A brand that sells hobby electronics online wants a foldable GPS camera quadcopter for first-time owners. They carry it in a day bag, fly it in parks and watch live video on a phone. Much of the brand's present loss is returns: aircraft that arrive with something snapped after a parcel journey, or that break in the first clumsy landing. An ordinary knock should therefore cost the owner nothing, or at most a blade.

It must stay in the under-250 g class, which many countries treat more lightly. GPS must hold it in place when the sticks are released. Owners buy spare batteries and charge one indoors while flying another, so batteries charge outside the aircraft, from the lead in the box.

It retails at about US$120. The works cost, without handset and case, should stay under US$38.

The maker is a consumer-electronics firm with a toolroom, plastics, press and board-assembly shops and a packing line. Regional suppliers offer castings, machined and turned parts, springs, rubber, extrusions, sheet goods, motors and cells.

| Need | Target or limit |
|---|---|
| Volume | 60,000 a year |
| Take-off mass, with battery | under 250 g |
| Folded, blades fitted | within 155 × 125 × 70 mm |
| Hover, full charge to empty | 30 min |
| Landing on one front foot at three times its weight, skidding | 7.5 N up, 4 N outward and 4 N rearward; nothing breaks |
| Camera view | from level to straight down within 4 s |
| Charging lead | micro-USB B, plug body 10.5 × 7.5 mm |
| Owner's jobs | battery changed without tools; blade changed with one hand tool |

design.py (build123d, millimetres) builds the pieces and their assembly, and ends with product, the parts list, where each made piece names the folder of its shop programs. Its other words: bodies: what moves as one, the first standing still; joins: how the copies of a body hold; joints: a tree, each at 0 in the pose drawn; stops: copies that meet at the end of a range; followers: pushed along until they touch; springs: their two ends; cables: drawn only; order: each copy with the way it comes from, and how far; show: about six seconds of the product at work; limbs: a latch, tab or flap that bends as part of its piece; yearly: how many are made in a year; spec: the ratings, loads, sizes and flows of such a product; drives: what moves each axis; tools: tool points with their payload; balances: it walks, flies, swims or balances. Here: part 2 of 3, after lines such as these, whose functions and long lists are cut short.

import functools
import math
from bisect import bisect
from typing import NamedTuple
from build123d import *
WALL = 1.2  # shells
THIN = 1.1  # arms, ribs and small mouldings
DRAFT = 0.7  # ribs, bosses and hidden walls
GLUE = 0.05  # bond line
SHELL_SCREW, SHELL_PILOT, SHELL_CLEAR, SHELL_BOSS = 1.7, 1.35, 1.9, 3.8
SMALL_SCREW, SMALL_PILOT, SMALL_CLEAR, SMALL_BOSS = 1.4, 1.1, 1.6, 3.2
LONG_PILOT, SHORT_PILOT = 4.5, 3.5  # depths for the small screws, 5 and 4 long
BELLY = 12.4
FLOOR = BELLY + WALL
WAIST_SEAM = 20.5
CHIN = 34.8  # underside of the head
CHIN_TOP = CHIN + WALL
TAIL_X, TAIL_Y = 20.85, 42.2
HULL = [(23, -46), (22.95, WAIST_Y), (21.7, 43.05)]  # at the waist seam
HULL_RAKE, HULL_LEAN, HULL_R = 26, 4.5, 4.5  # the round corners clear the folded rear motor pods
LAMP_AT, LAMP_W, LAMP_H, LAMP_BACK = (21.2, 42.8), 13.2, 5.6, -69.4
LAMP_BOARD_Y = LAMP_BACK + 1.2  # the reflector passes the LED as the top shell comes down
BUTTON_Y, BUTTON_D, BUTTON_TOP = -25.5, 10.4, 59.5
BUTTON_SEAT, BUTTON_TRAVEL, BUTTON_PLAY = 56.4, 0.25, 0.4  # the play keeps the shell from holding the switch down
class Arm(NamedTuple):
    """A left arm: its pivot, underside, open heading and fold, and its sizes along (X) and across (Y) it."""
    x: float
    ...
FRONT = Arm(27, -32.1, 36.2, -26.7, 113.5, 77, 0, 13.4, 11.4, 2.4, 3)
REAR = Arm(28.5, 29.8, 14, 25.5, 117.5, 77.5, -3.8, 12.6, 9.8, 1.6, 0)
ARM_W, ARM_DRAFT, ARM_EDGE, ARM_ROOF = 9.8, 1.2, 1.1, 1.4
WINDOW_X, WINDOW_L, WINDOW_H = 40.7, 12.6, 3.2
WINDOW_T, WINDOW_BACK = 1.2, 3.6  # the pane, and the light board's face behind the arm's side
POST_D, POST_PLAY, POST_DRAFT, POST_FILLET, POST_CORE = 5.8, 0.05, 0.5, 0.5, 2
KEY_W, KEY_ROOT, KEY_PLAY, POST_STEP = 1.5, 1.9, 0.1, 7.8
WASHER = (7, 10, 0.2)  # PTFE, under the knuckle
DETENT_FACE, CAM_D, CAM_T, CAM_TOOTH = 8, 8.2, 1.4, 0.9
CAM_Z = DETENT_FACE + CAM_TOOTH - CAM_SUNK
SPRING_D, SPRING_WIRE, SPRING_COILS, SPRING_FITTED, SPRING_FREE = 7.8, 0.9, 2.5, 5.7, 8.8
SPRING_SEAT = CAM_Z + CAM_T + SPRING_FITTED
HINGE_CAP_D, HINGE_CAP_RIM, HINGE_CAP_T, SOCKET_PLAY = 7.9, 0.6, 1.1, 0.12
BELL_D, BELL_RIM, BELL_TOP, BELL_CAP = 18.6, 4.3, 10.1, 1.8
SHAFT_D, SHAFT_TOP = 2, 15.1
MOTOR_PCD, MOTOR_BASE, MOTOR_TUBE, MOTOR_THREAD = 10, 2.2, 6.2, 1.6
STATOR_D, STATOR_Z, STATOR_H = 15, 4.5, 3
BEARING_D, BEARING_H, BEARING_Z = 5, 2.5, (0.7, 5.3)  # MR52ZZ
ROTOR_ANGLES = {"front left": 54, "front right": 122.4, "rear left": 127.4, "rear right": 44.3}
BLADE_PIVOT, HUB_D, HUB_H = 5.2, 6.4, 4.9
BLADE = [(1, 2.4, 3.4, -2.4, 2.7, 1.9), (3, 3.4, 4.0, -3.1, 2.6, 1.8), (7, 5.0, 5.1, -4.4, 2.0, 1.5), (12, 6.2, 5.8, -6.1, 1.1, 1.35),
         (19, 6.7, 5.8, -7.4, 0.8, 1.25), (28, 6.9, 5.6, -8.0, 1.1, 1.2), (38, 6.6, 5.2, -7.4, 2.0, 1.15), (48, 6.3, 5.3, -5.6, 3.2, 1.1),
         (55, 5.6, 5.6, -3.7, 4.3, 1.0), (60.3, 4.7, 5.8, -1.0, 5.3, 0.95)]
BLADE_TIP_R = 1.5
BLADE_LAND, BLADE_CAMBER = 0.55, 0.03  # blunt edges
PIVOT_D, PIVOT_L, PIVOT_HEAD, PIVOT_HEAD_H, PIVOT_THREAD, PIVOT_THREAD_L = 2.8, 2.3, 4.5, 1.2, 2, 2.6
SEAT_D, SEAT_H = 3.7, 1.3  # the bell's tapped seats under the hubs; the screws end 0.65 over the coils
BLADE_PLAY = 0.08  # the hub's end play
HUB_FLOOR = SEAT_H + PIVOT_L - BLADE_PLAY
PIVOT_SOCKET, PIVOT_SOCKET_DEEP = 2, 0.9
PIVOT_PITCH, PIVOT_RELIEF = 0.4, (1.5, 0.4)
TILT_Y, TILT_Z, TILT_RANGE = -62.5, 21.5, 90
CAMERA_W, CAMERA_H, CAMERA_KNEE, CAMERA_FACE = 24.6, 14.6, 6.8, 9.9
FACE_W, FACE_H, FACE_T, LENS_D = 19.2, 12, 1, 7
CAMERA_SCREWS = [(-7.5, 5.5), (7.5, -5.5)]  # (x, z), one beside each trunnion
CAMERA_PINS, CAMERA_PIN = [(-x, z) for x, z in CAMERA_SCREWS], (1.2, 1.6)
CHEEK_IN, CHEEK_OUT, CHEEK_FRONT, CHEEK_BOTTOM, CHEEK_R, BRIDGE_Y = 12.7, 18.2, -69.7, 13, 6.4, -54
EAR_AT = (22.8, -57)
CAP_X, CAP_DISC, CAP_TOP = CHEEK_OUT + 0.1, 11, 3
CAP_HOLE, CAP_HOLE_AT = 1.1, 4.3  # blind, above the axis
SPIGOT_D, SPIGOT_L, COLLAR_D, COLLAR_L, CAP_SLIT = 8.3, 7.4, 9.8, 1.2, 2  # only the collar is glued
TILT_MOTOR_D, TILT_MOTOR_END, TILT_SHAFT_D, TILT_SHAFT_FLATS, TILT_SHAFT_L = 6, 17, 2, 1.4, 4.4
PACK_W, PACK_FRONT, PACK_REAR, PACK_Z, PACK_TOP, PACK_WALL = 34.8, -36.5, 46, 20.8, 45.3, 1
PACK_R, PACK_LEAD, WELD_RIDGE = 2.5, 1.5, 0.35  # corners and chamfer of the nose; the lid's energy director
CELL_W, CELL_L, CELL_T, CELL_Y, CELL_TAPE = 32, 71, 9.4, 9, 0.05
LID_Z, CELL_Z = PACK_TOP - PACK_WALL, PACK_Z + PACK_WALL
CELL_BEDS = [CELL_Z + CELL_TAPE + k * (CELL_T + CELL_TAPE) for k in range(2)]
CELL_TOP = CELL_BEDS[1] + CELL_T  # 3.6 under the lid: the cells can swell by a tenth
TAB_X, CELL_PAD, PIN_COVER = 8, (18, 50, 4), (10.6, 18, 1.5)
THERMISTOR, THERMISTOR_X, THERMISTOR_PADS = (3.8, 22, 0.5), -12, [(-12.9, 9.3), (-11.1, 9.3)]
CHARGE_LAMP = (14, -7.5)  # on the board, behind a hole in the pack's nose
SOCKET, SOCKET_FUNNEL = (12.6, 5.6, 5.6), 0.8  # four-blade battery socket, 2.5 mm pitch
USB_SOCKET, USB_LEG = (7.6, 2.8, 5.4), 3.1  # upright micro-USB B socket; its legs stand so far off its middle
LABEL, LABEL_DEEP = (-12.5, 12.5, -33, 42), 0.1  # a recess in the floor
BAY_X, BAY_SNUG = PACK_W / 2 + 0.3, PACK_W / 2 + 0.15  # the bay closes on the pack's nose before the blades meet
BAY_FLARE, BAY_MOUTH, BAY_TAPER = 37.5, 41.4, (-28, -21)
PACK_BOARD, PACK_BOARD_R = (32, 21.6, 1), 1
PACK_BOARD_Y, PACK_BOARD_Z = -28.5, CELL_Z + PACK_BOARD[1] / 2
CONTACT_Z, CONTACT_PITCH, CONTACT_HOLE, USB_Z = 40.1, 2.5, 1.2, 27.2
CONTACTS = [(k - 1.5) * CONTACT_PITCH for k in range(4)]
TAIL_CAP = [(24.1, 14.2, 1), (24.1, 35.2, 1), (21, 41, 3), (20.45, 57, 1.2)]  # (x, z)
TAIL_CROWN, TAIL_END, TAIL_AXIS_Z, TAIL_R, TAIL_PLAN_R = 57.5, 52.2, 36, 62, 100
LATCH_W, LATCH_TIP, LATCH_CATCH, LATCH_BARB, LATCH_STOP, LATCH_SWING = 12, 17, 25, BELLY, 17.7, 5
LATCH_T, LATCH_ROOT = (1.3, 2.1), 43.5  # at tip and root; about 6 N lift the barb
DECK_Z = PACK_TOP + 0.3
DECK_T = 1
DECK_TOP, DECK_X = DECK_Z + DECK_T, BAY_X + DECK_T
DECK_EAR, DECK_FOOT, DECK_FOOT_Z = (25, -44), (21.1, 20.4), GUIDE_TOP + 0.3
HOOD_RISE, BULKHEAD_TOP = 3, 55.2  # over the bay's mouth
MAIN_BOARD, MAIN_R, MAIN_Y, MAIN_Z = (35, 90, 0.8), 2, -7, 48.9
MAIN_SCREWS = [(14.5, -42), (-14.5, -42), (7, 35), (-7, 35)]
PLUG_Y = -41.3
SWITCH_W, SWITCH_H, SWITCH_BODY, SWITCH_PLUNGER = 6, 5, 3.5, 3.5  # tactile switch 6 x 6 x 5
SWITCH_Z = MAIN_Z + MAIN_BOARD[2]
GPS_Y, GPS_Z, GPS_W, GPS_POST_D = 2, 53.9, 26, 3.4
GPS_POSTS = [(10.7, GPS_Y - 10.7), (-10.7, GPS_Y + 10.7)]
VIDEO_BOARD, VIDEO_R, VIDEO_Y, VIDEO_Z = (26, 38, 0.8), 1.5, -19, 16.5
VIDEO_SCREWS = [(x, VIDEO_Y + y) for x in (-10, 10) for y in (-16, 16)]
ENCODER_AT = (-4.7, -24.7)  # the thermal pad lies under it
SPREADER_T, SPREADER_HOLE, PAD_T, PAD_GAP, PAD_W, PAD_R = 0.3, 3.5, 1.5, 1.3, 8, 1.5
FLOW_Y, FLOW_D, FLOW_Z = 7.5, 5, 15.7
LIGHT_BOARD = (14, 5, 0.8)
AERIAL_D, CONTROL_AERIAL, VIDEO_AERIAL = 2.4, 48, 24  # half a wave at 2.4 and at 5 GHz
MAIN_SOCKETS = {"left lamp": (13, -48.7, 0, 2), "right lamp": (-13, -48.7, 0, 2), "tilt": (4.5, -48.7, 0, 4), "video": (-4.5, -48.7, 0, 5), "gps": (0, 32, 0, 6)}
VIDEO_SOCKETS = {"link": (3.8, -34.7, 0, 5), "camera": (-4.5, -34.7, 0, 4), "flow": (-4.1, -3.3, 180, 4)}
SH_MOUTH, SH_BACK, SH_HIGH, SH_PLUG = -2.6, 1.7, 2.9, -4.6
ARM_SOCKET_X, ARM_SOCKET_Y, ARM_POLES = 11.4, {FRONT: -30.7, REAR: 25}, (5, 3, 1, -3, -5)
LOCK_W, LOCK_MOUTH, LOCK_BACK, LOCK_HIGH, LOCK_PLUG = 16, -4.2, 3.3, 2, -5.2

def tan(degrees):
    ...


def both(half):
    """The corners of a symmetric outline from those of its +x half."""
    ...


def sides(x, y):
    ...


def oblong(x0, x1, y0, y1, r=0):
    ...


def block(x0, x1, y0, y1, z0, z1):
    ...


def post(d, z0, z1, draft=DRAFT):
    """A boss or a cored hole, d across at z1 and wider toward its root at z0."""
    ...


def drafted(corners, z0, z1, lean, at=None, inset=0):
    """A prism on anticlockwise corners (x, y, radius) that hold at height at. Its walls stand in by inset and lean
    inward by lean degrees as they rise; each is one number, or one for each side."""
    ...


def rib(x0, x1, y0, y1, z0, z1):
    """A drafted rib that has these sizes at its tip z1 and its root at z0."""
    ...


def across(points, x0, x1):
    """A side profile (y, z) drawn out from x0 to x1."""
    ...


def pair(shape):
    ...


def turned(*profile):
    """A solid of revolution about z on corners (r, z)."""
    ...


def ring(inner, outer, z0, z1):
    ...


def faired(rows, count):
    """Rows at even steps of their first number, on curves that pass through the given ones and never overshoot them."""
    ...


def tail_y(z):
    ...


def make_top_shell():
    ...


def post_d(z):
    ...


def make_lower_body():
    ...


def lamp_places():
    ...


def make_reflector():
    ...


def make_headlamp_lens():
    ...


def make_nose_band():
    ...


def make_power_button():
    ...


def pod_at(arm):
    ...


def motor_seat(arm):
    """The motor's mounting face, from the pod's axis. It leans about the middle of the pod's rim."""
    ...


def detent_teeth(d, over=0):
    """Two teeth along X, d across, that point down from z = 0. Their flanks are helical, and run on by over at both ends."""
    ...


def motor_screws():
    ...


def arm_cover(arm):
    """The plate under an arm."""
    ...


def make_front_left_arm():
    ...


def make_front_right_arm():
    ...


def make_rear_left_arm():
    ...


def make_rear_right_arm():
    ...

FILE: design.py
def make_front_left_cover():
    return arm_cover(FRONT)


def make_front_right_cover():
    return mirror(arm_cover(FRONT), Plane.XZ)


def make_rear_left_cover():
    return mirror(arm_cover(REAR), Plane.XZ)


def make_rear_right_cover():
    return arm_cover(REAR)


def make_light_window():
    """Its outer face lies on y = 0, in the arm's side."""
    half = WINDOW_L / 2 - GLUE
    with BuildPart() as window:
        add(block(-half, half, 0.03, WINDOW_T, 0, WINDOW_H - GLUE))
        add(block(-half - 1.1, half + 1.1, WINDOW_T, WINDOW_T + THIN, WALL + GLUE, WINDOW_H + 1.1))  # flange
        add(pair(block(half, half + 1.1, WINDOW_T + THIN, WINDOW_BACK, WALL + GLUE, WINDOW_H + 1.1)))  # carry the board
    return window.part


def make_light_board():
    with BuildPart() as board:
        Box(*LIGHT_BOARD, align=(Align.CENTER, Align.CENTER, Align.MIN))
    return board.part


def make_detent_cam():
    with BuildPart() as cam:
        add(post(CAM_D, 0, CAM_T, 0))
        add(detent_teeth(CAM_D - 0.2))
        add(post(POST_D, -1, 0, 0), mode=Mode.SUBTRACT)
        with BuildSketch():
            Circle(POST_D / 2)
            with Locations((0, KEY_ROOT + KEY_PLAY + 1), (0, -KEY_ROOT - KEY_PLAY - 1)):
                Rectangle(KEY_W, 2, mode=Mode.SUBTRACT)
        extrude(amount=CAM_T, mode=Mode.SUBTRACT)
    return cam.part


def make_hinge_cap():
    """Screwed on the post, it holds the spring down before the top shell goes on. Its rim stands on z = 0."""
    with BuildPart() as cap:
        add(post(HINGE_CAP_D, 0, HINGE_CAP_RIM + HINGE_CAP_T, 0))
        chamfer(cap.faces().sort_by(Axis.Z)[-1].edges(), 0.7)
        add([post(post_d(SPRING_SEAT) + POST_PLAY, 0, HINGE_CAP_RIM, 0), post(SHELL_CLEAR, 0, 3, 0)], mode=Mode.SUBTRACT)
    return cap.part


def make_thrust_washer():
    with BuildPart() as washer:
        add(ring(*WASHER[:2], -WASHER[2], 0))
    return washer.part


def make_detent_spring():
    with BuildPart() as spring:
        with BuildSketch():
            Circle(SPRING_D / 2)
            Circle(SPRING_D / 2 - SPRING_WIRE, mode=Mode.SUBTRACT)
        extrude(amount=SPRING_FITTED)
    return spring.part


# ---------------------------------------------------------------- motors and blades
def make_motor_base():
    with BuildPart() as base:
        with BuildSketch():
            Circle(3.9)
            SlotOverall(MOTOR_PCD + 4, 4.4, rotation=90)
        extrude(amount=MOTOR_BASE)
        add(post(MOTOR_TUBE, 0, BEARING_Z[1] + BEARING_H, 0))
        add([post(BEARING_D - 0.8, 0, 9, 0), post(BEARING_D, 0, BEARING_Z[0] + BEARING_H, 0), post(BEARING_D, BEARING_Z[1], 9, 0)], mode=Mode.SUBTRACT)
        with Locations(*motor_screws()):
            add(post(MOTOR_THREAD, 0, MOTOR_BASE, 0), mode=Mode.SUBTRACT)
    return base.part


def make_motor_stator():
    with BuildPart() as stack:  # nine teeth
        with BuildSketch(Plane.XY.offset(STATOR_Z)):
            Circle(STATOR_D / 2)
            Circle(STATOR_D / 2 - 0.6, mode=Mode.SUBTRACT)
            with PolarLocations(STATOR_D / 2, 9, 20):
                Rectangle(2, 1.1, mode=Mode.SUBTRACT)
            with PolarLocations(5.2, 9):
                Rectangle(3.8, 1.2)
            Circle(MOTOR_TUBE / 2 + 0.8)
            Circle(MOTOR_TUBE / 2, mode=Mode.SUBTRACT)
        extrude(amount=STATOR_H)
    return stack.part


def make_motor_winding():
    with BuildPart() as coils:  # nine coils and the ring of their links
        with BuildSketch(Plane.YZ.offset(4)):
            with Locations((0, STATOR_Z + STATOR_H / 2)):
                RectangleRounded(2.6, STATOR_H + 1.3, 0.8)
                Rectangle(1.2, STATOR_H, mode=Mode.SUBTRACT)
        coil = extrude(amount=2.7, mode=Mode.PRIVATE)
        with PolarLocations(0, 9):
            add(coil)
        add(ring(7.4, 9.4, STATOR_Z - 1.2, STATOR_Z - 0.4))
    return coils.part


def make_motor_bearing():
    with BuildPart() as bearing:  # MR52ZZ
        add(ring(SHAFT_D, BEARING_D, 0, BEARING_H))
        add([ring(2.7, 4.3, 0, 0.15), ring(2.7, 4.3, BEARING_H - 0.15, BEARING_H)], mode=Mode.SUBTRACT)
    return bearing.part


def make_motor_bell():
    under = BELL_TOP - BELL_CAP
    with BuildPart() as bell:
        add(post(BELL_D, BELL_RIM, BELL_TOP, 0))
        fillet(bell.edges().sort_by(Axis.Z)[-1], 0.6)
        add(post(BELL_D - 1.2, BELL_RIM, under, 0), mode=Mode.SUBTRACT)
        with BuildSketch(Plane.XY.offset(under)) as windows:
            Circle(BELL_D / 2 - 1.3)
            Rectangle(BELL_D, 3.8, mode=Mode.SUBTRACT)
            Rectangle(1.5, BELL_D, mode=Mode.SUBTRACT)
            fillet(windows.vertices(), 0.5)
        extrude(amount=BELL_CAP, mode=Mode.SUBTRACT)
        add(post(2.7, BEARING_Z[1] + BEARING_H, under, 0))  # bears on the upper inner ring
        add(post(SHAFT_D, 0, BELL_TOP, 0), mode=Mode.SUBTRACT)
        with Locations(*sides(BLADE_PIVOT, 0)):
            add(post(SEAT_D, BELL_TOP, BELL_TOP + SEAT_H, 0))
            add(post(PIVOT_THREAD, under, BELL_TOP + SEAT_H, 0), mode=Mode.SUBTRACT)
    return bell.part


def make_motor_magnets():
    with BuildPart() as magnets:  # twelve, set in a ring of adhesive
        with BuildSketch(Plane.XY.offset(BELL_RIM + 0.1)):
            Circle(BELL_D / 2 - 0.6)
            Circle(STATOR_D / 2 + 0.2, mode=Mode.SUBTRACT)
            with PolarLocations(STATOR_D / 2, 12):
                Rectangle(2, 0.8, mode=Mode.SUBTRACT)
        extrude(amount=STATOR_H + 0.4)
    return magnets.part


def make_motor_shaft():
    with BuildPart() as shaft:
        add(post(SHAFT_D, -0.4, SHAFT_TOP, 0))
        chamfer(shaft.edges().filter_by(GeomType.CIRCLE), 0.2)
        add(ring(1.5, 3, BEARING_Z[0] - 0.45, BEARING_Z[0]), mode=Mode.SUBTRACT)  # groove of the clip
    return shaft.part


def make_motor_clip():
    with BuildPart() as clip:  # DIN 6799 1.5
        add(ring(1.5, 4, BEARING_Z[0] - 0.4, BEARING_Z[0]))
        add(block(0, 3, -0.62, 0.62, 0, 1), mode=Mode.SUBTRACT)
    return clip.part


def blade_line(row, side):
    """Points from the trailing to the leading edge on the back (1), the face (-1) or between them (0)."""
    x, y1, z1, y0, z0, thick = row
    slant = math.hypot(1, (z1 - z0) / (y1 - y0))
    return [Vector(x, y0 + (y1 - y0) * u, z0 + (z1 - z0) * u + BLADE_CAMBER * (y1 - y0) * 4 * u * (1 - u)
                   + side * slant / 2 * (BLADE_LAND + (thick - BLADE_LAND) * math.sin(math.pi * u ** 1.25) ** 0.55))
            for u in (0, 0.1, 0.25, 0.45, 0.65, 0.8, 0.92, 1 - 1e-12)]


def blade_rows():
    return faired(BLADE, 21)


def blade_bore():
    bore, well = PIVOT_D / 2 + 0.04, PIVOT_HEAD / 2 + 0.15
    return turned((0, SEAT_H), (bore, SEAT_H), (bore, HUB_FLOOR), (well, HUB_FLOOR), (well + 0.04, HUB_H + 3), (0, HUB_H + 3))


@functools.cache
def make_blade_a():
    """Turns anticlockwise, seen from above."""
    with BuildPart() as blade:
        sections = []
        for row in blade_rows():
            upper, lower = blade_line(row, 1), blade_line(row, -1)
            curves = [Edge.make_spline(line, parameters=list(range(len(line)))) for line in (upper, lower[::-1])]
            sections.append(Wire([curves[0], Edge.make_line(upper[-1], lower[-1]), curves[1], Edge.make_line(lower[0], upper[0])]))
        add(Solid.make_loft(sections))
        fillet(blade.faces().sort_by(Axis.X)[-1].edges().sort_by(SortBy.LENGTH)[:2], BLADE_TIP_R)
        add(turned((0, 0), (HUB_D / 2 - 0.1, 0), (HUB_D / 2, 2), (HUB_D / 2, 4), (HUB_D / 2 - 0.03, HUB_H), (0, HUB_H)))
        add([blade_bore(), post(SEAT_D + 0.4, -1, SEAT_H + 0.15)], mode=Mode.SUBTRACT)
    return blade.part


def make_blade_b():
    return mirror(make_blade_a(), Plane.XZ)


def make_blade_screw():
    """Its shoulder stands on z = 0, on the bell's seat."""
    top = PIVOT_L + PIVOT_HEAD_H
    with BuildPart() as screw:
        add(turned((0, -PIVOT_THREAD_L), (PIVOT_THREAD / 2 - 0.2, -PIVOT_THREAD_L), (PIVOT_THREAD / 2, 0.2 - PIVOT_THREAD_L), (PIVOT_THREAD / 2, -PIVOT_RELIEF[1]),
                   (PIVOT_RELIEF[0] / 2, -PIVOT_RELIEF[1]), (PIVOT_RELIEF[0] / 2, 0), (PIVOT_D / 2, 0),
                   (PIVOT_D / 2, PIVOT_L), (PIVOT_HEAD / 2, PIVOT_L), (PIVOT_HEAD / 2, top - 0.2), (PIVOT_HEAD / 2 - 0.2, top), (0, top)))
        with BuildSketch(Plane.XY.offset(top)):
            RegularPolygon(PIVOT_SOCKET / 2, 6, major_radius=False)
        extrude(amount=-PIVOT_SOCKET_DEEP, mode=Mode.SUBTRACT)
    return screw.part


# ---------------------------------------------------------------- camera
# The housing's halves are drawn about the tilt axis, with the lens along +Z and the top toward +Y.
def camera_box(wall=0):
    half_w, half_h = CAMERA_W / 2, CAMERA_H / 2
    corners = oblong(-half_w, half_w, -half_h, half_h, 1.9)
    walls = drafted(corners, -wall, CAMERA_KNEE, 1, at=0, inset=wall)
    return walls.fuse(drafted(corners, CAMERA_KNEE, CAMERA_FACE - 1.6 * wall, [4, 27, 4, 27], inset=wall + CAMERA_KNEE * tan(1)))


def camera_barrel(wall=0):
    drum = Solid.make_cylinder(CAMERA_H / 2 - wall, 40, Plane.YZ.offset(-20))
    return drum & drafted(oblong(-CAMERA_W / 2, CAMERA_W / 2, -9, 9), -9, wall, -1, at=0, inset=wall)


def trunnion_bores():
    return pair(Solid.make_cylinder(SPIGOT_D / 2 + 0.06, 4, Plane.YZ.offset(CAMERA_W / 2 - 2.5)))


def camera_front_skin():
    with BuildPart() as skin:
        add(camera_box())
        add(drafted(oblong(-FACE_W / 2, FACE_W / 2, -FACE_H / 2, FACE_H / 2, 1.3), CAMERA_FACE - 0.7, CAMERA_FACE + 1, 0, inset=-GLUE), mode=Mode.SUBTRACT)
    return skin.part


def to_wall(place, wide):
    """The plan of a boss or a well that runs out through the housing's nearer wall."""
    x, y = place
    return oblong(x - wide / 2, x + wide / 2, *sorted((y - math.copysign(wide / 2, y), math.copysign(CAMERA_H, y))), wide / 2 - 0.1)


def make_camera_front():
    with BuildPart() as front:
        add(camera_front_skin())
        add(camera_box(THIN), mode=Mode.SUBTRACT)
        for place in CAMERA_SCREWS + CAMERA_PINS:  # bosses joined to the wall
            add(drafted(to_wall(place, SMALL_BOSS), 0, CAMERA_FACE - 1.5, -DRAFT) & camera_box(THIN / 2))
        for places, d in ((CAMERA_SCREWS, SMALL_PILOT), (CAMERA_PINS, CAMERA_PIN[0] + 0.14)):
            with Locations(*places):
                add(post(d, -1, LONG_PILOT, 0), mode=Mode.SUBTRACT)
        add(pair(rib(4.35, 5.5, -2, 2, CAMERA_FACE - 1.5, 4.4)))  # clock the camera module
        add([post(LENS_D + 2 * GLUE, 5, 12, 0), *trunnion_bores()], mode=Mode.SUBTRACT)
    return front.part


def camera_wells():
    return [drafted(to_wall(place, 2.9), -9, -WALL, DRAFT, at=-WALL) for place in CAMERA_SCREWS]


def make_camera_back():
    flat = TILT_SHAFT_FLATS / 2 + 0.01
    with BuildPart() as rear:
        add(camera_barrel())
        add(camera_barrel(THIN), mode=Mode.SUBTRACT)
        for places, wide in ((CAMERA_SCREWS, 4.7), (CAMERA_PINS, 2.6)):
            add([drafted(to_wall(place, wide), -8, 0, DRAFT, at=0) for place in places])
        add(rib(-3.9, -1.3, -3, 3, -7, 1.6))  # the tilt motor's flatted shaft drives this web
        add(camera_barrel().fuse(block(-5, 0, -4, 4, -1, 2)), mode=Mode.INTERSECT)
        with BuildSketch(Plane.XY.offset(-TILT_SHAFT_D / 2 - 0.1)):  # its slot, with a funnel that turns the camera onto the flats
            Polygon((-5, -flat), (-2.2, -flat), (-1.2, -flat - 0.7), (-1.2, flat + 0.7), (-2.2, flat), (-5, flat), align=None)
        extrude(amount=3, mode=Mode.SUBTRACT)
        with Locations(*CAMERA_SCREWS):
            add(post(SMALL_CLEAR, -2, 1, 0), mode=Mode.SUBTRACT)
        with Locations(*CAMERA_PINS):
            r, high = CAMERA_PIN[0] / 2, CAMERA_PIN[1]
            add(turned((0, 0), (r, 0), (r, high - 0.3), (r - 0.2, high), (0, high)))
        add([*camera_wells(), *trunnion_bores()], mode=Mode.SUBTRACT)
    return rear.part


def make_faceplate():
    with BuildPart() as plate:
        with BuildSketch():
            RectangleRounded(FACE_W, FACE_H, 1.3)
        extrude(amount=FACE_T)
        add(turned((0, FACE_T), (5, FACE_T), (4.7, FACE_T + 0.35), (0, FACE_T + 0.35)))  # bezel
        add(turned((0, -1), (LENS_D / 2 + GLUE, -1), (LENS_D / 2 + GLUE, FACE_T - 0.2), (4.3, FACE_T + 0.35), (4.3, 2), (0, 2)), mode=Mode.SUBTRACT)
    return plate.part


def make_camera_module():
    with BuildPart() as module:  # lens barrel, holder and sensor board
        add([block(-4.25, 4.25, -4.25, 4.25, 3.6, CAMERA_FACE - 1.6 * THIN), post(LENS_D, 5, CAMERA_FACE + 0.1, 0)])
        add(post(LENS_D - 0.8, CAMERA_FACE - 0.5, CAMERA_FACE + 1, 0), mode=Mode.SUBTRACT)
    return module.part


def make_camera_lens():
    with BuildPart() as lens:
        with BuildSketch(Plane.XZ):
            with BuildLine():
                crown = TangentArc((0, CAMERA_FACE + 0.6), (LENS_D / 2 - 0.4, CAMERA_FACE), tangent=(1, 0))
                Polyline(crown @ 1, (LENS_D / 2 - 0.4, CAMERA_FACE - 0.5), (0, CAMERA_FACE - 0.5), crown @ 0)
            make_face()
        revolve()
    return lens.part


def hull_front(z):
    return HULL[0][1] - (z - WAIST_SEAM) * tan(HULL_RAKE)


def bracket_box(top, wall=0):
    """The two cheeks and the bridge behind the camera; with a wall, their room, open at the back."""
    plan = both([(CHEEK_IN, BRIDGE_Y, 0), (CHEEK_IN, CHEEK_FRONT, 0), (CHEEK_OUT, CHEEK_FRONT, 0.8), (CHEEK_OUT, -38 + 2 * wall, 0)])
    box = drafted(plan, CHEEK_BOTTOM + wall, top, -0.6, at=CHIN, inset=wall)
    round_off = Solid.make_cylinder(CHEEK_R - wall, 60, Plane((-30, CHEEK_FRONT + 0.2 + CHEEK_R, CHEEK_BOTTOM + CHEEK_R), z_dir=(1, 0, 0)))
    return box - (block(-30, 30, -80, CHEEK_FRONT + 0.2 + CHEEK_R, 0, CHEEK_BOTTOM + CHEEK_R) - round_off)


def behind_bracket():
    """The bracket lies against the hull's raked front."""
    return across([(hull_front(z) - 0.15, z) for z in (-10, 60)] + [(0, 60), (0, -10)], -50, 50)


def bracket_bores(out=CHEEK_OUT + 1):
    """In each cheek's outer wall the glued seat of the cap's collar; in the inner wall a dry one for its spigot, with a key for the slit."""
    along = lambda d, x: Solid.make_cylinder(d / 2 + GLUE, out - x, Plane((x, TILT_Y, TILT_Z), z_dir=(1, 0, 0)))
    key = block(0, CHEEK_IN + 1.5, TILT_Y - CAP_SLIT / 2 + 0.1, TILT_Y + CAP_SLIT / 2 - 0.1, TILT_Z + 3.4, TILT_Z + 6)
    return pair(along(SPIGOT_D, CHEEK_IN - 0.5).fuse(along(COLLAR_D, CHEEK_OUT - 2)) - key)


def bracket_ears(top):
    x, y = EAR_AT
    return pair(drafted([(CHEEK_OUT - 0.6, y - 2.6, 0), (x + 2.6, y - 2.6, 2.5), (x + 2.6, y + 2.6, 2.5), (CHEEK_OUT - 0.6, y + 2.6, 0)], CHIN - WALL, top, -DRAFT))


def make_camera_bracket():
    with BuildPart() as bracket:
        add([bracket_box(CHIN), *bracket_ears(CHIN)])
        add(bracket_box(CHIN + 1, 1), mode=Mode.SUBTRACT)
        add(behind_bracket(), mode=Mode.SUBTRACT)
        add(bracket_bores(), mode=Mode.SUBTRACT)
        with Locations(*sides(*EAR_AT)):
            add(post(SMALL_CLEAR, CHIN - 2, CHIN + 1, 0), mode=Mode.SUBTRACT)
    return bracket.part


def cap_skin():
    """Drawn with its flange on z = 0, the spigot toward -Z and its top toward +X."""
    with BuildPart() as skin:
        add(drafted(oblong(-7.8, 7.8, -6.5, 6.5, 4.6), 0, THIN, 2))
        chamfer(skin.faces().sort_by(Axis.Z)[-1].edges(), 0.3)
        add(post(CAP_DISC, THIN, CAP_TOP, 2))
        fillet(skin.faces().sort_by(Axis.Z)[-1].edges(), 0.5)
        with Locations((CAP_HOLE_AT, 0)):
            add(post(CAP_HOLE, CAP_TOP + 1, CAP_TOP - 1.5, 0), mode=Mode.SUBTRACT)
    return skin.part


def make_cheek_cap():
    seat = TILT_MOTOR_END - CAP_X
    with BuildPart() as cap:
        add(cap_skin())
        add(post(SPIGOT_D - 0.14, 0, -SPIGOT_L, 0.55))  # the camera turns on it
        chamfer(cap.faces().sort_by(Axis.Z)[0].edges(), 0.3)
        add(post(COLLAR_D, 0, -COLLAR_L, 0))
        add([post(TILT_MOTOR_D + 2 * GLUE, -SPIGOT_L - 1, seat, 0.55), post(TILT_MOTOR_D - 0.8, seat - 1, CAP_TOP - THIN)], mode=Mode.SUBTRACT)
        add(rib(0, 5.5, -CAP_SLIT / 2, CAP_SLIT / 2, -SPIGOT_L - 1, 0), mode=Mode.SUBTRACT)  # for the wires and the motor's lug
    return cap.part


def make_tilt_motor():
    """Along z from the gearhead's face."""
    with BuildPart() as motor:
        add(post(TILT_MOTOR_D, 0, TILT_MOTOR_END, 0))
        add(block(0.05 - CAP_SLIT / 2, CAP_SLIT / 2 - 0.05, 0, TILT_MOTOR_D / 2 + 0.9, TILT_MOTOR_END - 2.4, TILT_MOTOR_END))  # its terminal lug keys it in the cap
        add([ring(TILT_MOTOR_D - 0.4, 8, 8.6, 9), post(TILT_SHAFT_D + 0.1, 0, 2, 0)], mode=Mode.SUBTRACT)
    return motor.part


def make_tilt_shaft():
    with BuildPart() as shaft:
        add(post(TILT_SHAFT_D, -TILT_SHAFT_L, 2, 0))
        chamfer(shaft.faces().sort_by(Axis.Z)[0].edges(), 0.45)
        add([block(-2, 2, y, y + 1, -5, -0.6) for y in (TILT_SHAFT_FLATS / 2, -TILT_SHAFT_FLATS / 2 - 1)], mode=Mode.SUBTRACT)
    return shaft.part


# ---------------------------------------------------------------- battery
def pack_plan():
    return both([(PACK_W / 2, PACK_FRONT, PACK_R), (PACK_W / 2, PACK_REAR, 1.6)])


def pack_box(top, wall=0):
    """The tray with its chamfered nose; with a wall, its room."""
    lead = PACK_LEAD + wall * math.sqrt(2)
    chamfer_off = across([(PACK_FRONT - 1, PACK_Z - 1), (PACK_FRONT + lead + 1, PACK_Z - 1), (PACK_FRONT - 1, PACK_Z + lead + 1)], -30, 30)
    return drafted(pack_plan(), PACK_Z + wall, top, -0.55, at=LID_Z, inset=wall) - chamfer_off


def pack_windows(out=1):
    """For the plug's blades, for the body of a micro-USB B plug, and for the charge lamp."""
    lamp = Solid.make_cylinder(0.8, out + 1.5, Plane((CHARGE_LAMP[0], PACK_FRONT - out, PACK_BOARD_Z + CHARGE_LAMP[1]), z_dir=(0, 1, 0)))
    return [lamp, *(block(-x, x, PACK_FRONT - out, PACK_FRONT + 1.5, z - half, z + half) for x, z, half in ((5.4, CONTACT_Z, 2.2), (5.6, USB_Z, 4.2)))]


def make_battery_tray():
    with BuildPart() as tray:
        add(pack_box(LID_Z))
        add(pack_box(LID_Z + 1, PACK_WALL), mode=Mode.SUBTRACT)
        for y in (PACK_BOARD_Y + 0.17, PACK_BOARD_Y - PACK_BOARD[2] - 1.17):  # the board's slot
            add(pair(rib(15.3, 16.6, y, y + 1, CELL_Z - 0.2, CELL_Z + 12)))
        add(drafted(oblong(*LABEL, 2), PACK_Z - 1, PACK_Z + LABEL_DEEP, 10), mode=Mode.SUBTRACT)
        add(rib(-0.5, 0.5, LATCH_TIP, LATCH_TIP + 5, PACK_Z + 0.4, LATCH_STOP))  # a finger cannot overbend the latch
        add(pack_windows(), mode=Mode.SUBTRACT)
    return tray.part


def make_battery_lid():
    side, front, rear = PACK_W / 2 - PACK_WALL - 0.05, PACK_FRONT + PACK_WALL + 0.05, PACK_REAR - PACK_WALL - 0.05
    with BuildPart() as lid:
        add(drafted(pack_plan(), LID_Z, PACK_TOP, 3))
        chamfer(lid.faces().sort_by(Axis.Z)[-1].edges(), 0.35)
        # The energy director runs all round, and melts into the tray's rim
        outer, inner = (drafted(pack_plan(), LID_Z - WELD_RIDGE, LID_Z, lean, inset=PACK_WALL / 2 + lean / 1000) for lean in (-35, 35))
        add(outer - inner)
        tongues = [(side - 1, side, -26, 42), (8, 14, front, front + 1), (2, 12, rear - 1, rear)]  # locate it for welding
        for plan in tongues:
            add(pair(rib(*plan, LID_Z + 0.2, LID_Z - 0.9)))
        add(pair(rib(13.8, 14.8, PACK_BOARD_Y - 2.5, PACK_BOARD_Y + 1.5, LID_Z + 0.2, PACK_BOARD_Z + PACK_BOARD[1] / 2 + 0.1)))  # keep the board down in its slot
    return lid.part


def tail_box(wall=0):
    """The battery's cap, which is the aircraft's tail, from ahead of its seam; with a wall, its room."""
    corners = both([*TAIL_CAP, (0, TAIL_CROWN, 0)])
    along_y = Plane((0, 0, 0), (-1, 0, 0), (0, 1, 0))
    sleeve = along_y.location * drafted(corners, TAIL_Y - 2, TAIL_END + 2, [1.5, 1.5, 3, 12, 12, 3, 1.5, 1.5, 1.2], at=TAIL_Y, inset=wall)
    with BuildPart() as dome:
        with BuildSketch():
            with BuildLine():
                r, fall = TAIL_R - wall, 30 ** 2 / 2 / TAIL_PLAN_R
                crown = ThreePointArc((-30, r - fall), (0, r), (30, r - fall))
                Polyline(crown @ 1, (30, 0), (-30, 0), crown @ 0)
            make_face()
        revolve(axis=Axis.X, revolution_arc=90)
    return sleeve & (Location((0, TAIL_END - TAIL_R, TAIL_AXIS_Z), (-45, 0, 0)) * dome.part)


def before_tail(gap):
    return across([(-10, -10), (tail_y(-10) + gap, -10), (tail_y(80) + gap, 80), (-10, 80)], -50, 50)


def latch_under(y):
    return TAIL_CAP[0][1] + (y - TAIL_Y) * tan(1.2)


def make_tail_cap():
    with BuildPart() as cap:
        add(tail_box())
        add([tail_box(PACK_WALL), before_tail(0.15)], mode=Mode.SUBTRACT)
        # Ribs that take the pack's end
        along_y = Plane((0, 0, 0), (-1, 0, 0), (0, 1, 0)).location
        seats = [rib(-15, 15, PACK_TOP + 0.15, PACK_TOP + 1.1, 54, 41.5), rib(-13, 13, PACK_Z - 1.1, PACK_Z - 0.15, 54, 41.5),
                 *pair(rib(PACK_W / 2, PACK_W / 2 + 1, 25, 32, 54, 43.5)), *pair(rib(7.5, 8.5, 24, 41, 54, PACK_REAR))]
        gussets = [rib(x - 0.5, x + 0.5, latch_under(TAIL_Y) + WALL / 2, PACK_Z - 0.6, 54, LATCH_ROOT) for x in (-4.8, 0, 4.8)]  # hold the latch's root
        for seat in seats + gussets:
            add((along_y * seat) & tail_box(PACK_WALL / 2))
        # The latch: a tapered tongue whose barb stands in the belly's window
        thick = lambda y: LATCH_T[0] + (LATCH_T[1] - LATCH_T[0]) * (y - LATCH_TIP) / (LATCH_ROOT - LATCH_TIP)
        root = tail_y(15) + 4.7
        tongue = [(root, latch_under(root)), *((y, latch_under(y) + thick(y)) for y in (root, LATCH_TIP)), (LATCH_TIP, latch_under(LATCH_TIP) + 0.3),
                  (LATCH_TIP + 4.5, LATCH_BARB + 0.1), (LATCH_CATCH, LATCH_BARB), (LATCH_CATCH, latch_under(LATCH_CATCH))]
        add(across(tongue, -10, 10) & drafted([(-LATCH_W / 2 + 0.4, 10), (LATCH_W / 2 - 0.4, 10), (LATCH_W / 2, 50), (-LATCH_W / 2, 50)], 10, 20, 0))
    return cap.part

def make_cell():
    with BuildPart() as cell:
        Box(CELL_W, CELL_L - 3, CELL_T, align=(Align.CENTER, Align.MAX, Align.MIN))
        fillet(cell.edges().filter_by(Axis.Y), 1.5)
        add(block(-14, 14, -CELL_L, 3 - CELL_L, CELL_T / 2 - 0.3, CELL_T / 2 + 0.3))  # sealed terrace
        reach = PACK_BOARD_Y - CELL_Y - CELL_L / 2
        add(pair(block(TAB_X - 2.5, TAB_X + 2.5, reach, 1 - CELL_L, CELL_T / 2 - 0.1, CELL_T / 2 + 0.1)))  # tabs, folded onto the board's pads
        add(pair(block(TAB_X - 2.5, TAB_X + 2.5, reach, reach + 0.2, CELL_T / 2 - 2, CELL_T / 2)))
    return cell.part


def make_cell_pad():
    with BuildPart() as pad:  # soft foam, squeezed a tenth by the lid
        with BuildSketch():
            RectangleRounded(*CELL_PAD[:2], PAD_R)
        extrude(amount=CELL_PAD[2])
    return pad.part


def make_cell_thermistor():
    with BuildPart() as film:  # from its leads to its sensing end
        with BuildSketch():
            with Locations((0, THERMISTOR[1] / 2)):
                RectangleRounded(*THERMISTOR[:2], 0.5)
        extrude(amount=THERMISTOR[2])
    return film.part


def make_pin_cover():
    with BuildPart() as pad:  # foam between both sockets' solder joints and the cells
        with BuildSketch():
            RectangleRounded(*PIN_COVER[:2], PAD_R)
        extrude(amount=PIN_COVER[2])
    return pad.part


def make_battery_board():
    with BuildPart() as board:
        with BuildSketch():
            RectangleRounded(*PACK_BOARD[:2], PACK_BOARD_R)
            with Locations(*[(x, CONTACT_Z - PACK_BOARD_Z) for x in CONTACTS], *sides(USB_LEG, USB_Z - PACK_BOARD_Z)):
                Circle(CONTACT_HOLE / 2, mode=Mode.SUBTRACT)
        extrude(amount=PACK_BOARD[2])
    return board.part


def make_battery_socket():
    """Stands on the board's face."""
    w, h, high = SOCKET
    mouth = drafted(oblong(-0.25, 0.25, -1.7, 1.7), high - 1.2, high, [-25, -math.degrees(math.atan(SOCKET_FUNNEL / 1.2))] * 2)
    with BuildPart() as socket:
        add(block(-w / 2, w / 2, -h / 2, h / 2, 0, high))
        with Locations(*[(x, 0) for x in CONTACTS]):
            add([block(-0.25, 0.25, -1.7, 1.7, 1, high), mouth], mode=Mode.SUBTRACT)
            add(post(0.9, -PACK_BOARD[2] - 0.3, 0, 0))
    return socket.part


def make_usb_socket():
    """Stands on the board's face, its mouth toward the pack's nose."""
    w, h, high = USB_SOCKET
    with BuildPart() as socket:
        add(block(-w / 2, w / 2, -h / 2, h / 2, 0, high))
        add(drafted(both([(2.6, -0.95), (3.45, -0.1), (3.45, 0.95)]), 0.8, high + 1, 0), mode=Mode.SUBTRACT)
        add(block(-1.85, 1.85, 0.1, 0.6, 0.7, high - 0.6))  # tongue
        with Locations(*sides(USB_LEG, 0)):
            add(post(0.9, -PACK_BOARD[2] - 0.3, 0, 0))
    return socket.part


def make_battery_plug():
    """Hangs under the main board, its pointed blades toward the tail."""
    drop, tip = CONTACT_Z - MAIN_Z, 10.3
    blade = across([(2, drop - 1.5), (tip - 0.7, drop - 1.5), (tip, drop - 0.8), (tip, drop + 0.8), (tip - 0.7, drop + 1.5), (2, drop + 1.5)], -0.25, 0.25)
    point = drafted(both([(0.25, 0), (0.25, tip - 0.7), (0.05, tip)]), drop - 2, drop + 2, 0)
    with BuildPart() as plug:
        add(block(-6.3, 6.3, -2.5, 2.5, drop - 2.6, 0))
        with Locations(*[(x, 0) for x in CONTACTS]):
            add([blade & point, post(0.9, 0, 1.8, 0)])
    return plug.part


# ---------------------------------------------------------------- deck and electronics, all
def deck_plan():
    x, y = DECK_EAR
    return both([(x + 2.4, y - 2.6, 2.3), (x + 2.4, y + 2.6, 2.3), (DECK_X, y + 2.6, 1), (DECK_X, BAY_FLARE, 0)])


def bay_walls(inner=0, outer=DECK_T):
    """The left walls that hang from the deck between the pack and the arms' wires, with their faces these distances from the bay's side."""
    (y0, y1), flare, top = BAY_TAPER, 0.6, DECK_TOP + HOOD_RISE
    front = [(BAY_SNUG + inner, -39), (BAY_X + outer, -39), (BAY_X + outer, y1), (BAY_X + inner, y1), (BAY_SNUG + inner, y0)]
    y2 = DECK_FOOT[1] - 2.8
    rear = [(BAY_X + inner, y2), (BAY_X + outer, y2), (BAY_X + outer, BAY_FLARE), (BAY_X + outer + flare, BAY_MOUTH), (BAY_X + inner + flare, BAY_MOUTH), (BAY_X + inner, BAY_FLARE)]
    return [drafted(front, CHIN_TOP, top, [-0.55, 0.55, -0.55, -0.55, -0.55], at=DECK_Z),
            drafted(rear, DECK_FOOT_Z, top, [-0.55, 0.55, 0.55, -0.55, -0.55, -0.55], at=DECK_Z)]


def under_hood():
    """The ramp that gathers a pack which comes in too high."""
    return across([(BAY_FLARE - 0.5, DECK_Z), (BAY_MOUTH + 1, DECK_Z), (BAY_MOUTH + 1, DECK_Z + HOOD_RISE + 0.7)], -DECK_X, DECK_X)


def make_deck():
    x, y = DECK_FOOT
    with BuildPart() as deck:
        add(drafted(deck_plan(), DECK_Z, DECK_TOP, 0.55))
        # The hood over the bay's mouth, and the bulkhead that shuts off the boards
        hood = [(BAY_FLARE - 1.2, DECK_Z), (BAY_MOUTH, DECK_Z), (BAY_MOUTH - 0.1, BULKHEAD_TOP), (BAY_MOUTH - 1.1, BULKHEAD_TOP),
                (BAY_MOUTH - 1.2, DECK_TOP + HOOD_RISE - 0.6), (BAY_FLARE - 1.2, DECK_TOP - 0.2)]
        add(across(hood, -20, 20) & drafted(oblong(-DECK_X, DECK_X, 0, 50), DECK_Z, BULKHEAD_TOP, 0.55))
        add(under_hood(), mode=Mode.SUBTRACT)
        over = across([(-50, DECK_TOP), (BAY_FLARE - 0.9, DECK_TOP), (BAY_MOUTH, DECK_TOP + HOOD_RISE), (BAY_MOUTH, 60), (-50, 60)], -30, 30)
        for wall in bay_walls():
            add(pair(wall - over))
        add(pair(drafted([(BAY_X + 0.5, y - 2, 0), (x + 2, y - 2, 1.9), (x + 2, y + 2, 1.9), (BAY_X + 0.5, y + 2, 0)], DECK_FOOT_Z, DECK_FOOT_Z + WALL, 1)))
        add(pair(rib(BAY_X - 0.9, BAY_X, DECK_EAR[1] - 2, 30, DECK_TOP - 0.2, MAIN_Z - 0.4)))
        for edge in (DECK_EAR[1] - 2, DECK_EAR[1] + 2):  # stiffen the ears
            add(pair(rib(MAIN_SCREWS[0][0] + 1, DECK_EAR[0], edge - 0.5, edge + 0.5, DECK_TOP - 0.2, MAIN_Z - 0.4)))
        add(rib(2.5 - DECK_EAR[0], DECK_EAR[0] - 2.5, DECK_EAR[1] - 2.2, DECK_EAR[1] - 1.1, DECK_Z + 0.2, DECK_Z - 2.5))  # a beam from ear to ear
        with Locations(*MAIN_SCREWS):
            add(post(SMALL_BOSS + 0.2, DECK_TOP - 0.2, MAIN_Z))
        with Locations(*GPS_POSTS):
            add(post(GPS_POST_D - 0.2, DECK_TOP - 0.2, GPS_Z))
            add(post(SMALL_PILOT, GPS_Z + 1, GPS_Z - 3.8, 0), mode=Mode.SUBTRACT)
        with Locations((0, BUTTON_Y)):
            add(rib(-1.5, 1.5, -0.5, 0.5, DECK_TOP - 0.2, MAIN_Z))  # props the board under the switch
        with BuildSketch(Plane.XY.offset(DECK_FOOT_Z - 1)):
            with Locations(*sides(*DECK_EAR), *sides(*DECK_FOOT)):
                Circle(SMALL_CLEAR / 2)
            with Locations(*MAIN_SCREWS):
                Circle(SMALL_PILOT / 2)
            with Locations((0, PLUG_Y + 4.2)):
                RectangleRounded(13, 13.8, 0.3)  # its front edge backs the battery plug
            with Locations((0, -17), (0, -3), (0, 11), (0, 25)):
                RectangleRounded(13, 12, 1.5)
            with Locations(*sides(12, -32), *sides(12, -18), *sides(12, 2), *sides(12, 26)):
                RectangleRounded(7.4, 12, 1.5)
            with Locations((12, 14), (-12, -8)):
                RectangleRounded(7.4, 5, 1.5)
        extrude(amount=MAIN_Z + 1 - DECK_FOOT_Z + 1, mode=Mode.SUBTRACT)
    return deck.part


def make_main_board():
    with BuildPart() as board:
        with BuildSketch():
            RectangleRounded(*MAIN_BOARD[:2], MAIN_R)
            for places, d in ((MAIN_SCREWS, SMALL_CLEAR), (GPS_POSTS, GPS_POST_D + 0.4), ([(x, PLUG_Y) for x in CONTACTS], CONTACT_HOLE)):
                with Locations(*[(x, y - MAIN_Y) for x, y in places]):
                    Circle(d / 2, mode=Mode.SUBTRACT)
        extrude(amount=MAIN_BOARD[2])
    return board.part


def make_video_board():
    with BuildPart() as board:
        with BuildSketch():
            RectangleRounded(*VIDEO_BOARD[:2], VIDEO_R)
            with Locations(*[(x, y - VIDEO_Y) for x, y in VIDEO_SCREWS]):
                Circle(SMALL_CLEAR / 2, mode=Mode.SUBTRACT)
        extrude(amount=VIDEO_BOARD[2])
    return board.part


def make_heat_spreader():
    with BuildPart() as plate:
        with BuildSketch():
            RectangleRounded(*VIDEO_BOARD[:2], VIDEO_R)
            with Locations(*[(x, y - VIDEO_Y) for x, y in VIDEO_SCREWS]):
                Circle(SPREADER_HOLE / 2, mode=Mode.SUBTRACT)
        extrude(amount=SPREADER_T)
    return plate.part


def make_thermal_pad():
    with BuildPart() as pad:
        with BuildSketch():
            RectangleRounded(PAD_W, PAD_W, PAD_R)
        extrude(amount=PAD_T)
    return pad.part


def make_switch_body():
    with BuildPart() as body:
        add(block(-SWITCH_W / 2, SWITCH_W / 2, -SWITCH_W / 2, SWITCH_W / 2, 0, SWITCH_BODY))
        with GridLocations(7.4, 4.5, 2, 2):
            add(block(-0.8, 0.8, -0.35, 0.35, 0, 0.3))
        add(post(SWITCH_PLUNGER + 0.2, SWITCH_BODY - 0.8 - BUTTON_TRAVEL, SWITCH_BODY, 0), mode=Mode.SUBTRACT)
    return body.part


def make_switch_plunger():
    with BuildPart() as plunger:
        add(post(SWITCH_PLUNGER, SWITCH_BODY - 0.8, SWITCH_H, 0))
        chamfer(plunger.faces().sort_by(Axis.Z)[-1].edges(), 0.15)
    return plunger.part


def sh_socket(poles):
    """JST SH side-entry header, its mouth toward -Y."""
    half = poles / 2 + 1
    with BuildPart() as socket:
        add(block(-half, half, SH_MOUTH, SH_BACK, 0, SH_HIGH))
        add(block(0.5 - half, half - 0.5, SH_MOUTH, 0.4, 0.7, 2.4), mode=Mode.SUBTRACT)
        add(pair(block(half - 0.9, half - 0.5, SH_MOUTH, 0.4, 0.4, 0.7)), mode=Mode.SUBTRACT)  # keyways
        with GridLocations(1, 1, poles, 1):
            add(block(-0.1, 0.1, SH_BACK, SH_BACK + 0.7, 0, 0.3))
    return socket.part


def sh_plug(poles):
    """JST SH crimp housing, drawn as mated."""
    half = poles / 2 + 1
    with BuildPart() as plug:
        add([block(0.5 - half, half - 0.5, SH_MOUTH, 0.4, 0.7, 2.42), block(0.3 - half, half - 0.3, SH_PLUG, SH_MOUTH, 0.2, SH_HIGH - 0.1)])
        add(pair(block(half - 0.9, half - 0.5, SH_MOUTH, 0.4, 0.4, 0.7)))  # keys
    return plug.part


def make_lamp_socket():
    return sh_socket(2)


def make_lamp_plug():
    return sh_plug(2)


def make_signal_socket():
    return sh_socket(4)


def make_signal_plug():
    return sh_plug(4)


def make_link_socket():
    return sh_socket(5)


def make_link_plug():
    return sh_plug(5)


def make_arm_socket():
    """Molex Pico-Lock 2.0 right-angle header, its mouth toward -Y."""
    half = LOCK_W / 2
    with BuildPart() as socket:
        add(block(-half, half, LOCK_MOUTH, LOCK_BACK, 0, LOCK_HIGH))
        add([block(1 - half, half - 1, LOCK_MOUTH, 1.3, 0.4, 1.7), *pair(block(half - 1.8, half - 1, LOCK_MOUTH, 1.3, 0.2, 0.4))], mode=Mode.SUBTRACT)  # with keyways
        with GridLocations(2, 1, 6, 1):
            add(block(-0.3, 0.3, LOCK_BACK, LOCK_BACK + 0.5, 0, 0.2))
    return socket.part


def make_arm_plug():
    """Molex Pico-Lock 2.0 crimp housing, drawn as mated."""
    half = LOCK_W / 2
    with BuildPart() as plug:
        add([block(1 - half, half - 1, LOCK_MOUTH, 1.3, 0.4, 1.72), block(0.3 - half, half - 0.3, LOCK_PLUG, LOCK_MOUTH, 0.2, LOCK_HIGH)])
        add(pair(block(half - 1.8, half - 1, LOCK_MOUTH, 1.3, 0.2, 0.4)))  # keys
    return plug.part


def make_gps_socket():
    return sh_socket(6)


def make_gps_plug():
    return sh_plug(6)


def make_gps_module():
    with BuildPart() as module:
        with BuildSketch():
            RectangleRounded(GPS_W, GPS_W, 2)
            with Locations(*[(x, y - GPS_Y) for x, y in GPS_POSTS]):
                Circle(SMALL_CLEAR / 2, mode=Mode.SUBTRACT)
        extrude(amount=0.8)
        add(block(-7, 7, -7, 7, -1.7, 0))  # shield over receiver and compass
        add(block(-4, 4, 8.5, 12.7, -1.7, 0))  # socket of its lead
    return module.part


def make_gps_patch():
    with BuildPart() as patch:
        with BuildSketch(Plane.XY.offset(0.8)):
            RectangleRounded(18, 18, 2)
        extrude(amount=2)
        add([block(-7, 7, -7, 7, 2.8, 2.85), Pos(0, 1.5) * post(2, 2.8, 3.2, 0)])
    return patch.part


def make_flow_camera():
    with BuildPart() as module:
        add([block(-4.5, 4.5, -4.5, 4.5, 0, 1.6), post(FLOW_D, BELLY + 0.3 - FLOW_Z, 0, 0)])
        add(post(2.4, BELLY - FLOW_Z, BELLY + 0.7 - FLOW_Z, 0), mode=Mode.SUBTRACT)
    return module.part


def sleeve_dipole(length):
    with BuildPart() as aerial:
        add([post(AERIAL_D, 0, length / 2, 0), post(1, 0, length, 0)])
    return aerial.part


def make_control_aerial():
    return sleeve_dipole(CONTROL_AERIAL)


def make_video_aerial():
    return sleeve_dipole(VIDEO_AERIAL)


def pan_screw(d, length, head, high, point):
    with BuildPart() as screw:
        add(turned((0, -length), (d / 2 * (0.2 if point > d / 2 else 0.75), -length), (d / 2, point - length), (d / 2, 0), (head / 2, 0), (head / 2, high * 0.55), (head * 0.34, high), (0, high)))
        for turn in (0, 90):
            add(Rot(0, 0, turn) * across([(-head * 0.27, high), (0, high * 0.2), (head * 0.27, high)], -d * 0.11, d * 0.11), mode=Mode.SUBTRACT)
    return screw.part


def tapping_screw(d, length):
    return pan_screw(d, length, 1.9 * d, 0.83 * d, 0.8 * d)


def make_hinge_screw():
    return tapping_screw(SHELL_SCREW, 8)


def make_shell_screw():
    return tapping_screw(SHELL_SCREW, 6)


def make_small_screw():
    return tapping_screw(SMALL_SCREW, 5)


def make_board_screw():
    return tapping_screw(SMALL_SCREW, 4)


def make_motor_screw():
    return pan_screw(MOTOR_THREAD, 3, 3.2, 1.3, 0.2)


# ---------------------------------------------------------------- places
class Corner(NamedTuple):
    """One of the four arms: side is 1 on the left, hand is -1 where the arm is the mirror image of the one drawn."""
    name: str
    arm: Arm
    side: int
    hand: int

    @property
    def heading(self):
        return self.arm.heading if self.side > 0 else 180 - self.arm.heading

    def at(self, x=0, y=0, z=0):
        return Location((self.side * self.arm.x, self.arm.y, self.arm.z), (0, 0, self.heading)) * Pos(x, self.hand * y, z)

    @property
    def motor(self):
        return self.at(*pod_at(self.arm)) * motor_seat(self.arm)

    @property
    def rotor(self):
        return self.motor * Rot(0, 0, ROTOR_ANGLES[self.name] - self.heading)

    @property
    def pivots(self):
        return [self.rotor * Rot(0, 0, turn) * Pos(BLADE_PIVOT, 0, BELL_TOP) for turn in (0, 180)]

    @property
    def window(self):
        return self.at(WINDOW_X, self.arm.jog - ARM_W / 2) * Rot(0, 0, 90 - 90 * self.hand)

    @property
    def port(self):
        return Location((self.side * ARM_SOCKET_X, ARM_SOCKET_Y[self.arm], SWITCH_Z), (0, 0, 90 * self.side))

    @property
    def poles(self):
        """The y of its five wires in the plug."""
        middle = ARM_SOCKET_Y[self.arm]
        return [middle + math.copysign(1, middle) * pole for pole in ARM_POLES]

    @property
    def light(self):
        return self.window * Location((0, WINDOW_BACK + LIGHT_BOARD[2], WALL + GLUE + LIGHT_BOARD[1] / 2), (90, 0, 0))


CORNERS = [Corner("front left", FRONT, 1, 1), Corner("front right", FRONT, -1, -1), Corner("rear left", REAR, 1, -1), Corner("rear right", REAR, -1, 1)]
UPWARD = Rot(180, 0, 0)  # a screw driven from below
CAMERA = Location((0, TILT_Y, TILT_Z), (90, 0, 0))
CAPS = [Location(Plane((s * CAP_X, TILT_Y, TILT_Z), (0, 0, 1), (s, 0, 0))) for s in (1, -1)]
TILT_DRIVE = CAMERA * Rot(0, 90, 0)
HEADLAMPS = [Location((s * LAMP_AT[0], LAMP_BOARD_Y + LIGHT_BOARD[2], LAMP_AT[1]), (90, 0, 0)) for s in (1, -1)]
PACK_BOARD_AT = Location((0, PACK_BOARD_Y, PACK_BOARD_Z), (90, 0, 0))
GPS = Pos(0, GPS_Y, GPS_Z)
AERIALS = [Location((-20.5, -64.5, CHIN_TOP + AERIAL_D / 2), (0, 90, 0)), Location((10.5, 13, FLOOR + AERIAL_D / 2), (-90, 0, 0))]
THERMISTOR_AT = Pos(THERMISTOR_X, CELL_Y - CELL_L / 2 + 4, CELL_TOP)
VIDEO_TOP = VIDEO_Z + VIDEO_BOARD[2]
PORTS = {name: Location((x, y, z), (0, 0, turn)) for sockets, z in ((MAIN_SOCKETS, SWITCH_Z), (VIDEO_SOCKETS, VIDEO_TOP)) for name, (x, y, turn, _) in sockets.items()}
LAMP_PORTS, SIGNAL_PORTS, LINK_PORTS = ("left lamp", "right lamp"), ("tilt", "camera", "flow"), ("video", "link")

if __name__ == "__main__":
    reflector, lens, light_board, window = make_reflector(), make_headlamp_lens(), make_light_board(), make_light_window()
    cam, spring, cap, cell = make_detent_cam(), make_detent_spring(), make_cheek_cap(), make_cell()
    base, stator, winding, bearing = make_motor_base(), make_motor_stator(), make_motor_winding(), make_motor_bearing()
    bell, magnets, shaft, clip = make_motor_bell(), make_motor_magnets(), make_motor_shaft(), make_motor_clip()
    blade_a, blade_b, blade_screw = make_blade_a(), make_blade_b(), make_blade_screw()
    hinge_screw, shell_screw, small_screw, board_screw, motor_screw = make_hinge_screw(), make_shell_screw(), make_small_screw(), make_board_screw(), make_motor_screw()
    lamp_socket, lamp_plug, signal_socket, signal_plug = make_lamp_socket(), make_lamp_plug(), make_signal_socket(), make_signal_plug()
    link_socket, link_plug, arm_socket, arm_plug = make_link_socket(), make_link_plug(), make_arm_socket(), make_arm_plug()
    hinge_cap, washer = make_hinge_cap(), make_thrust_washer()
    front_left, front_right, rear_left, rear_right = CORNERS
    assembly = Compound(children=[
        Location() * make_lower_body(),  # Lower body-1
        Location() * make_top_shell(),  # Top shell-1
        Location() * make_deck(),  # Deck-1
        Location() * make_nose_band(),  # Nose band-1
        *[place * reflector for place in lamp_places()],  # Reflector
        *[place * lens for place in lamp_places()],  # Headlamp lens
        *[place * light_board for place in HEADLAMPS],  # Headlamp board
        Pos(0, BUTTON_Y) * make_power_button(),  # Power button-1
        Pos(0, BUTTON_Y, SWITCH_Z) * make_switch_body(),  # Switch body-1
        Pos(0, BUTTON_Y, SWITCH_Z) * make_switch_plunger(),  # Switch plunger-1
        Pos(0, MAIN_Y, MAIN_Z) * make_main_board(),  # Main board-1
        Pos(0, PLUG_Y, MAIN_Z) * make_battery_plug(),  # Battery plug-1
        *[PORTS[name] * lamp_socket for name in LAMP_PORTS],  # Lamp socket
        *[PORTS[name] * lamp_plug for name in LAMP_PORTS],  # Lamp plug
        *[PORTS[name] * signal_socket for name in SIGNAL_PORTS],  # Signal socket
        *[PORTS[name] * signal_plug for name in SIGNAL_PORTS],  # Signal plug
        *[PORTS[name] * link_socket for name in LINK_PORTS],  # Link socket
        *[PORTS[name] * link_plug for name in LINK_PORTS],  # Link plug
        *[c.port * arm_socket for c in CORNERS],  # Arm socket
        *[c.port * arm_plug for c in CORNERS],  # Arm plug
        PORTS["gps"] * make_gps_socket(),  # GPS socket-1
        PORTS["gps"] * make_gps_plug(),  # GPS plug-1
        GPS * make_gps_module(),  # GPS module-1
        GPS * make_gps_patch(),  # GPS patch-1
        Pos(0, VIDEO_Y, VIDEO_Z) * make_video_board(),  # Video board-1
        Pos(*ENCODER_AT, VIDEO_Z - PAD_GAP) * make_thermal_pad(),  # Thermal pad-1
        Pos(0, VIDEO_Y, VIDEO_Z - PAD_GAP - SPREADER_T) * make_heat_spreader(),  # Heat spreader-1
        Pos(0, FLOW_Y, FLOW_Z) * make_flow_camera(),  # Flow camera-1
        AERIALS[0] * make_control_aerial(),  # Control aerial-1
        AERIALS[1] * make_video_aerial(),  # Video aerial-1
        front_left.at() * make_front_left_arm(),  # Front left arm-1
        front_right.at() * make_front_right_arm(),  # Front right arm-1
        rear_left.at() * make_rear_left_arm(),  # Rear left arm-1
        rear_right.at() * make_rear_right_arm(),  # Rear right arm-1
        front_left.at() * make_front_left_cover(),  # Front left cover-1
        front_right.at() * make_front_right_cover(),  # Front right cover-1
        rear_left.at() * make_rear_left_cover(),  # Rear left cover-1
        rear_right.at() * make_rear_right_cover(),  # Rear right cover-1
        *[c.window * window for c in CORNERS[:2]],  # Front light window
        *[c.window * window for c in CORNERS[2:]],  # Rear light window
        *[c.light * light_board for c in CORNERS[:2]],  # Front light board
        *[c.light * light_board for c in CORNERS[2:]],  # Rear light board
        *[c.at(z=CAM_Z) * cam for c in CORNERS],  # Detent cam
        *[c.at(z=CAM_Z + CAM_T) * spring for c in CORNERS],  # Detent spring
        *[c.at(z=SPRING_SEAT) * hinge_cap for c in CORNERS],  # Hinge cap
        *[c.at() * washer for c in CORNERS],  # Thrust washer
        *[c.motor * base for c in CORNERS],  # Motor base
        *[c.motor * stator for c in CORNERS],  # Motor stator
        *[c.motor * winding for c in CORNERS],  # Motor winding
        *[c.motor * Pos(0, 0, z) * bearing for c in CORNERS for z in BEARING_Z],  # Motor bearing
        *[c.rotor * bell for c in CORNERS],  # Motor bell
        *[c.rotor * magnets for c in CORNERS],  # Motor magnets
        *[c.rotor * shaft for c in CORNERS],  # Motor shaft
        *[c.rotor * clip for c in CORNERS],  # Motor clip
        *[place * Pos(0, 0, BLADE_PLAY / 2) * blade_a for c in CORNERS if c.hand > 0 for place in c.pivots],  # Blade A
        *[place * Pos(0, 0, BLADE_PLAY / 2) * blade_b for c in CORNERS if c.hand < 0 for place in c.pivots],  # Blade B
        *[place * Pos(0, 0, SEAT_H) * blade_screw for c in CORNERS for place in c.pivots],  # Blade screw
        Location() * make_camera_bracket(),  # Camera bracket-1
        *[place * cap for place in CAPS],  # Cheek cap
        CAMERA * make_camera_front(),  # Camera front-1
        CAMERA * make_camera_back(),  # Camera back-1
        CAMERA * Pos(0, 0, CAMERA_FACE - 0.7) * make_faceplate(),  # Faceplate-1
        CAMERA * make_camera_module(),  # Camera module-1
        CAMERA * make_camera_lens(),  # Camera lens-1
        TILT_DRIVE * make_tilt_motor(),  # Tilt motor-1
        TILT_DRIVE * make_tilt_shaft(),  # Tilt shaft-1
        Location() * make_battery_tray(),  # Battery tray-1
        Location() * make_battery_lid(),  # Battery lid-1
        Location() * make_tail_cap(),  # Tail cap-1
        *[Pos(0, CELL_Y + CELL_L / 2, z) * cell for z in CELL_BEDS],  # Cell
        Pos(0, CELL_Y, CELL_TOP) * make_cell_pad(),  # Cell pad-1
        THERMISTOR_AT * make_cell_thermistor(),  # Cell thermistor-1
        PACK_BOARD_AT * make_battery_board(),  # Battery board-1
        PACK_BOARD_AT * Pos(0, CONTACT_Z - PACK_BOARD_Z, PACK_BOARD[2]) * make_battery_socket(),  # Battery socket-1
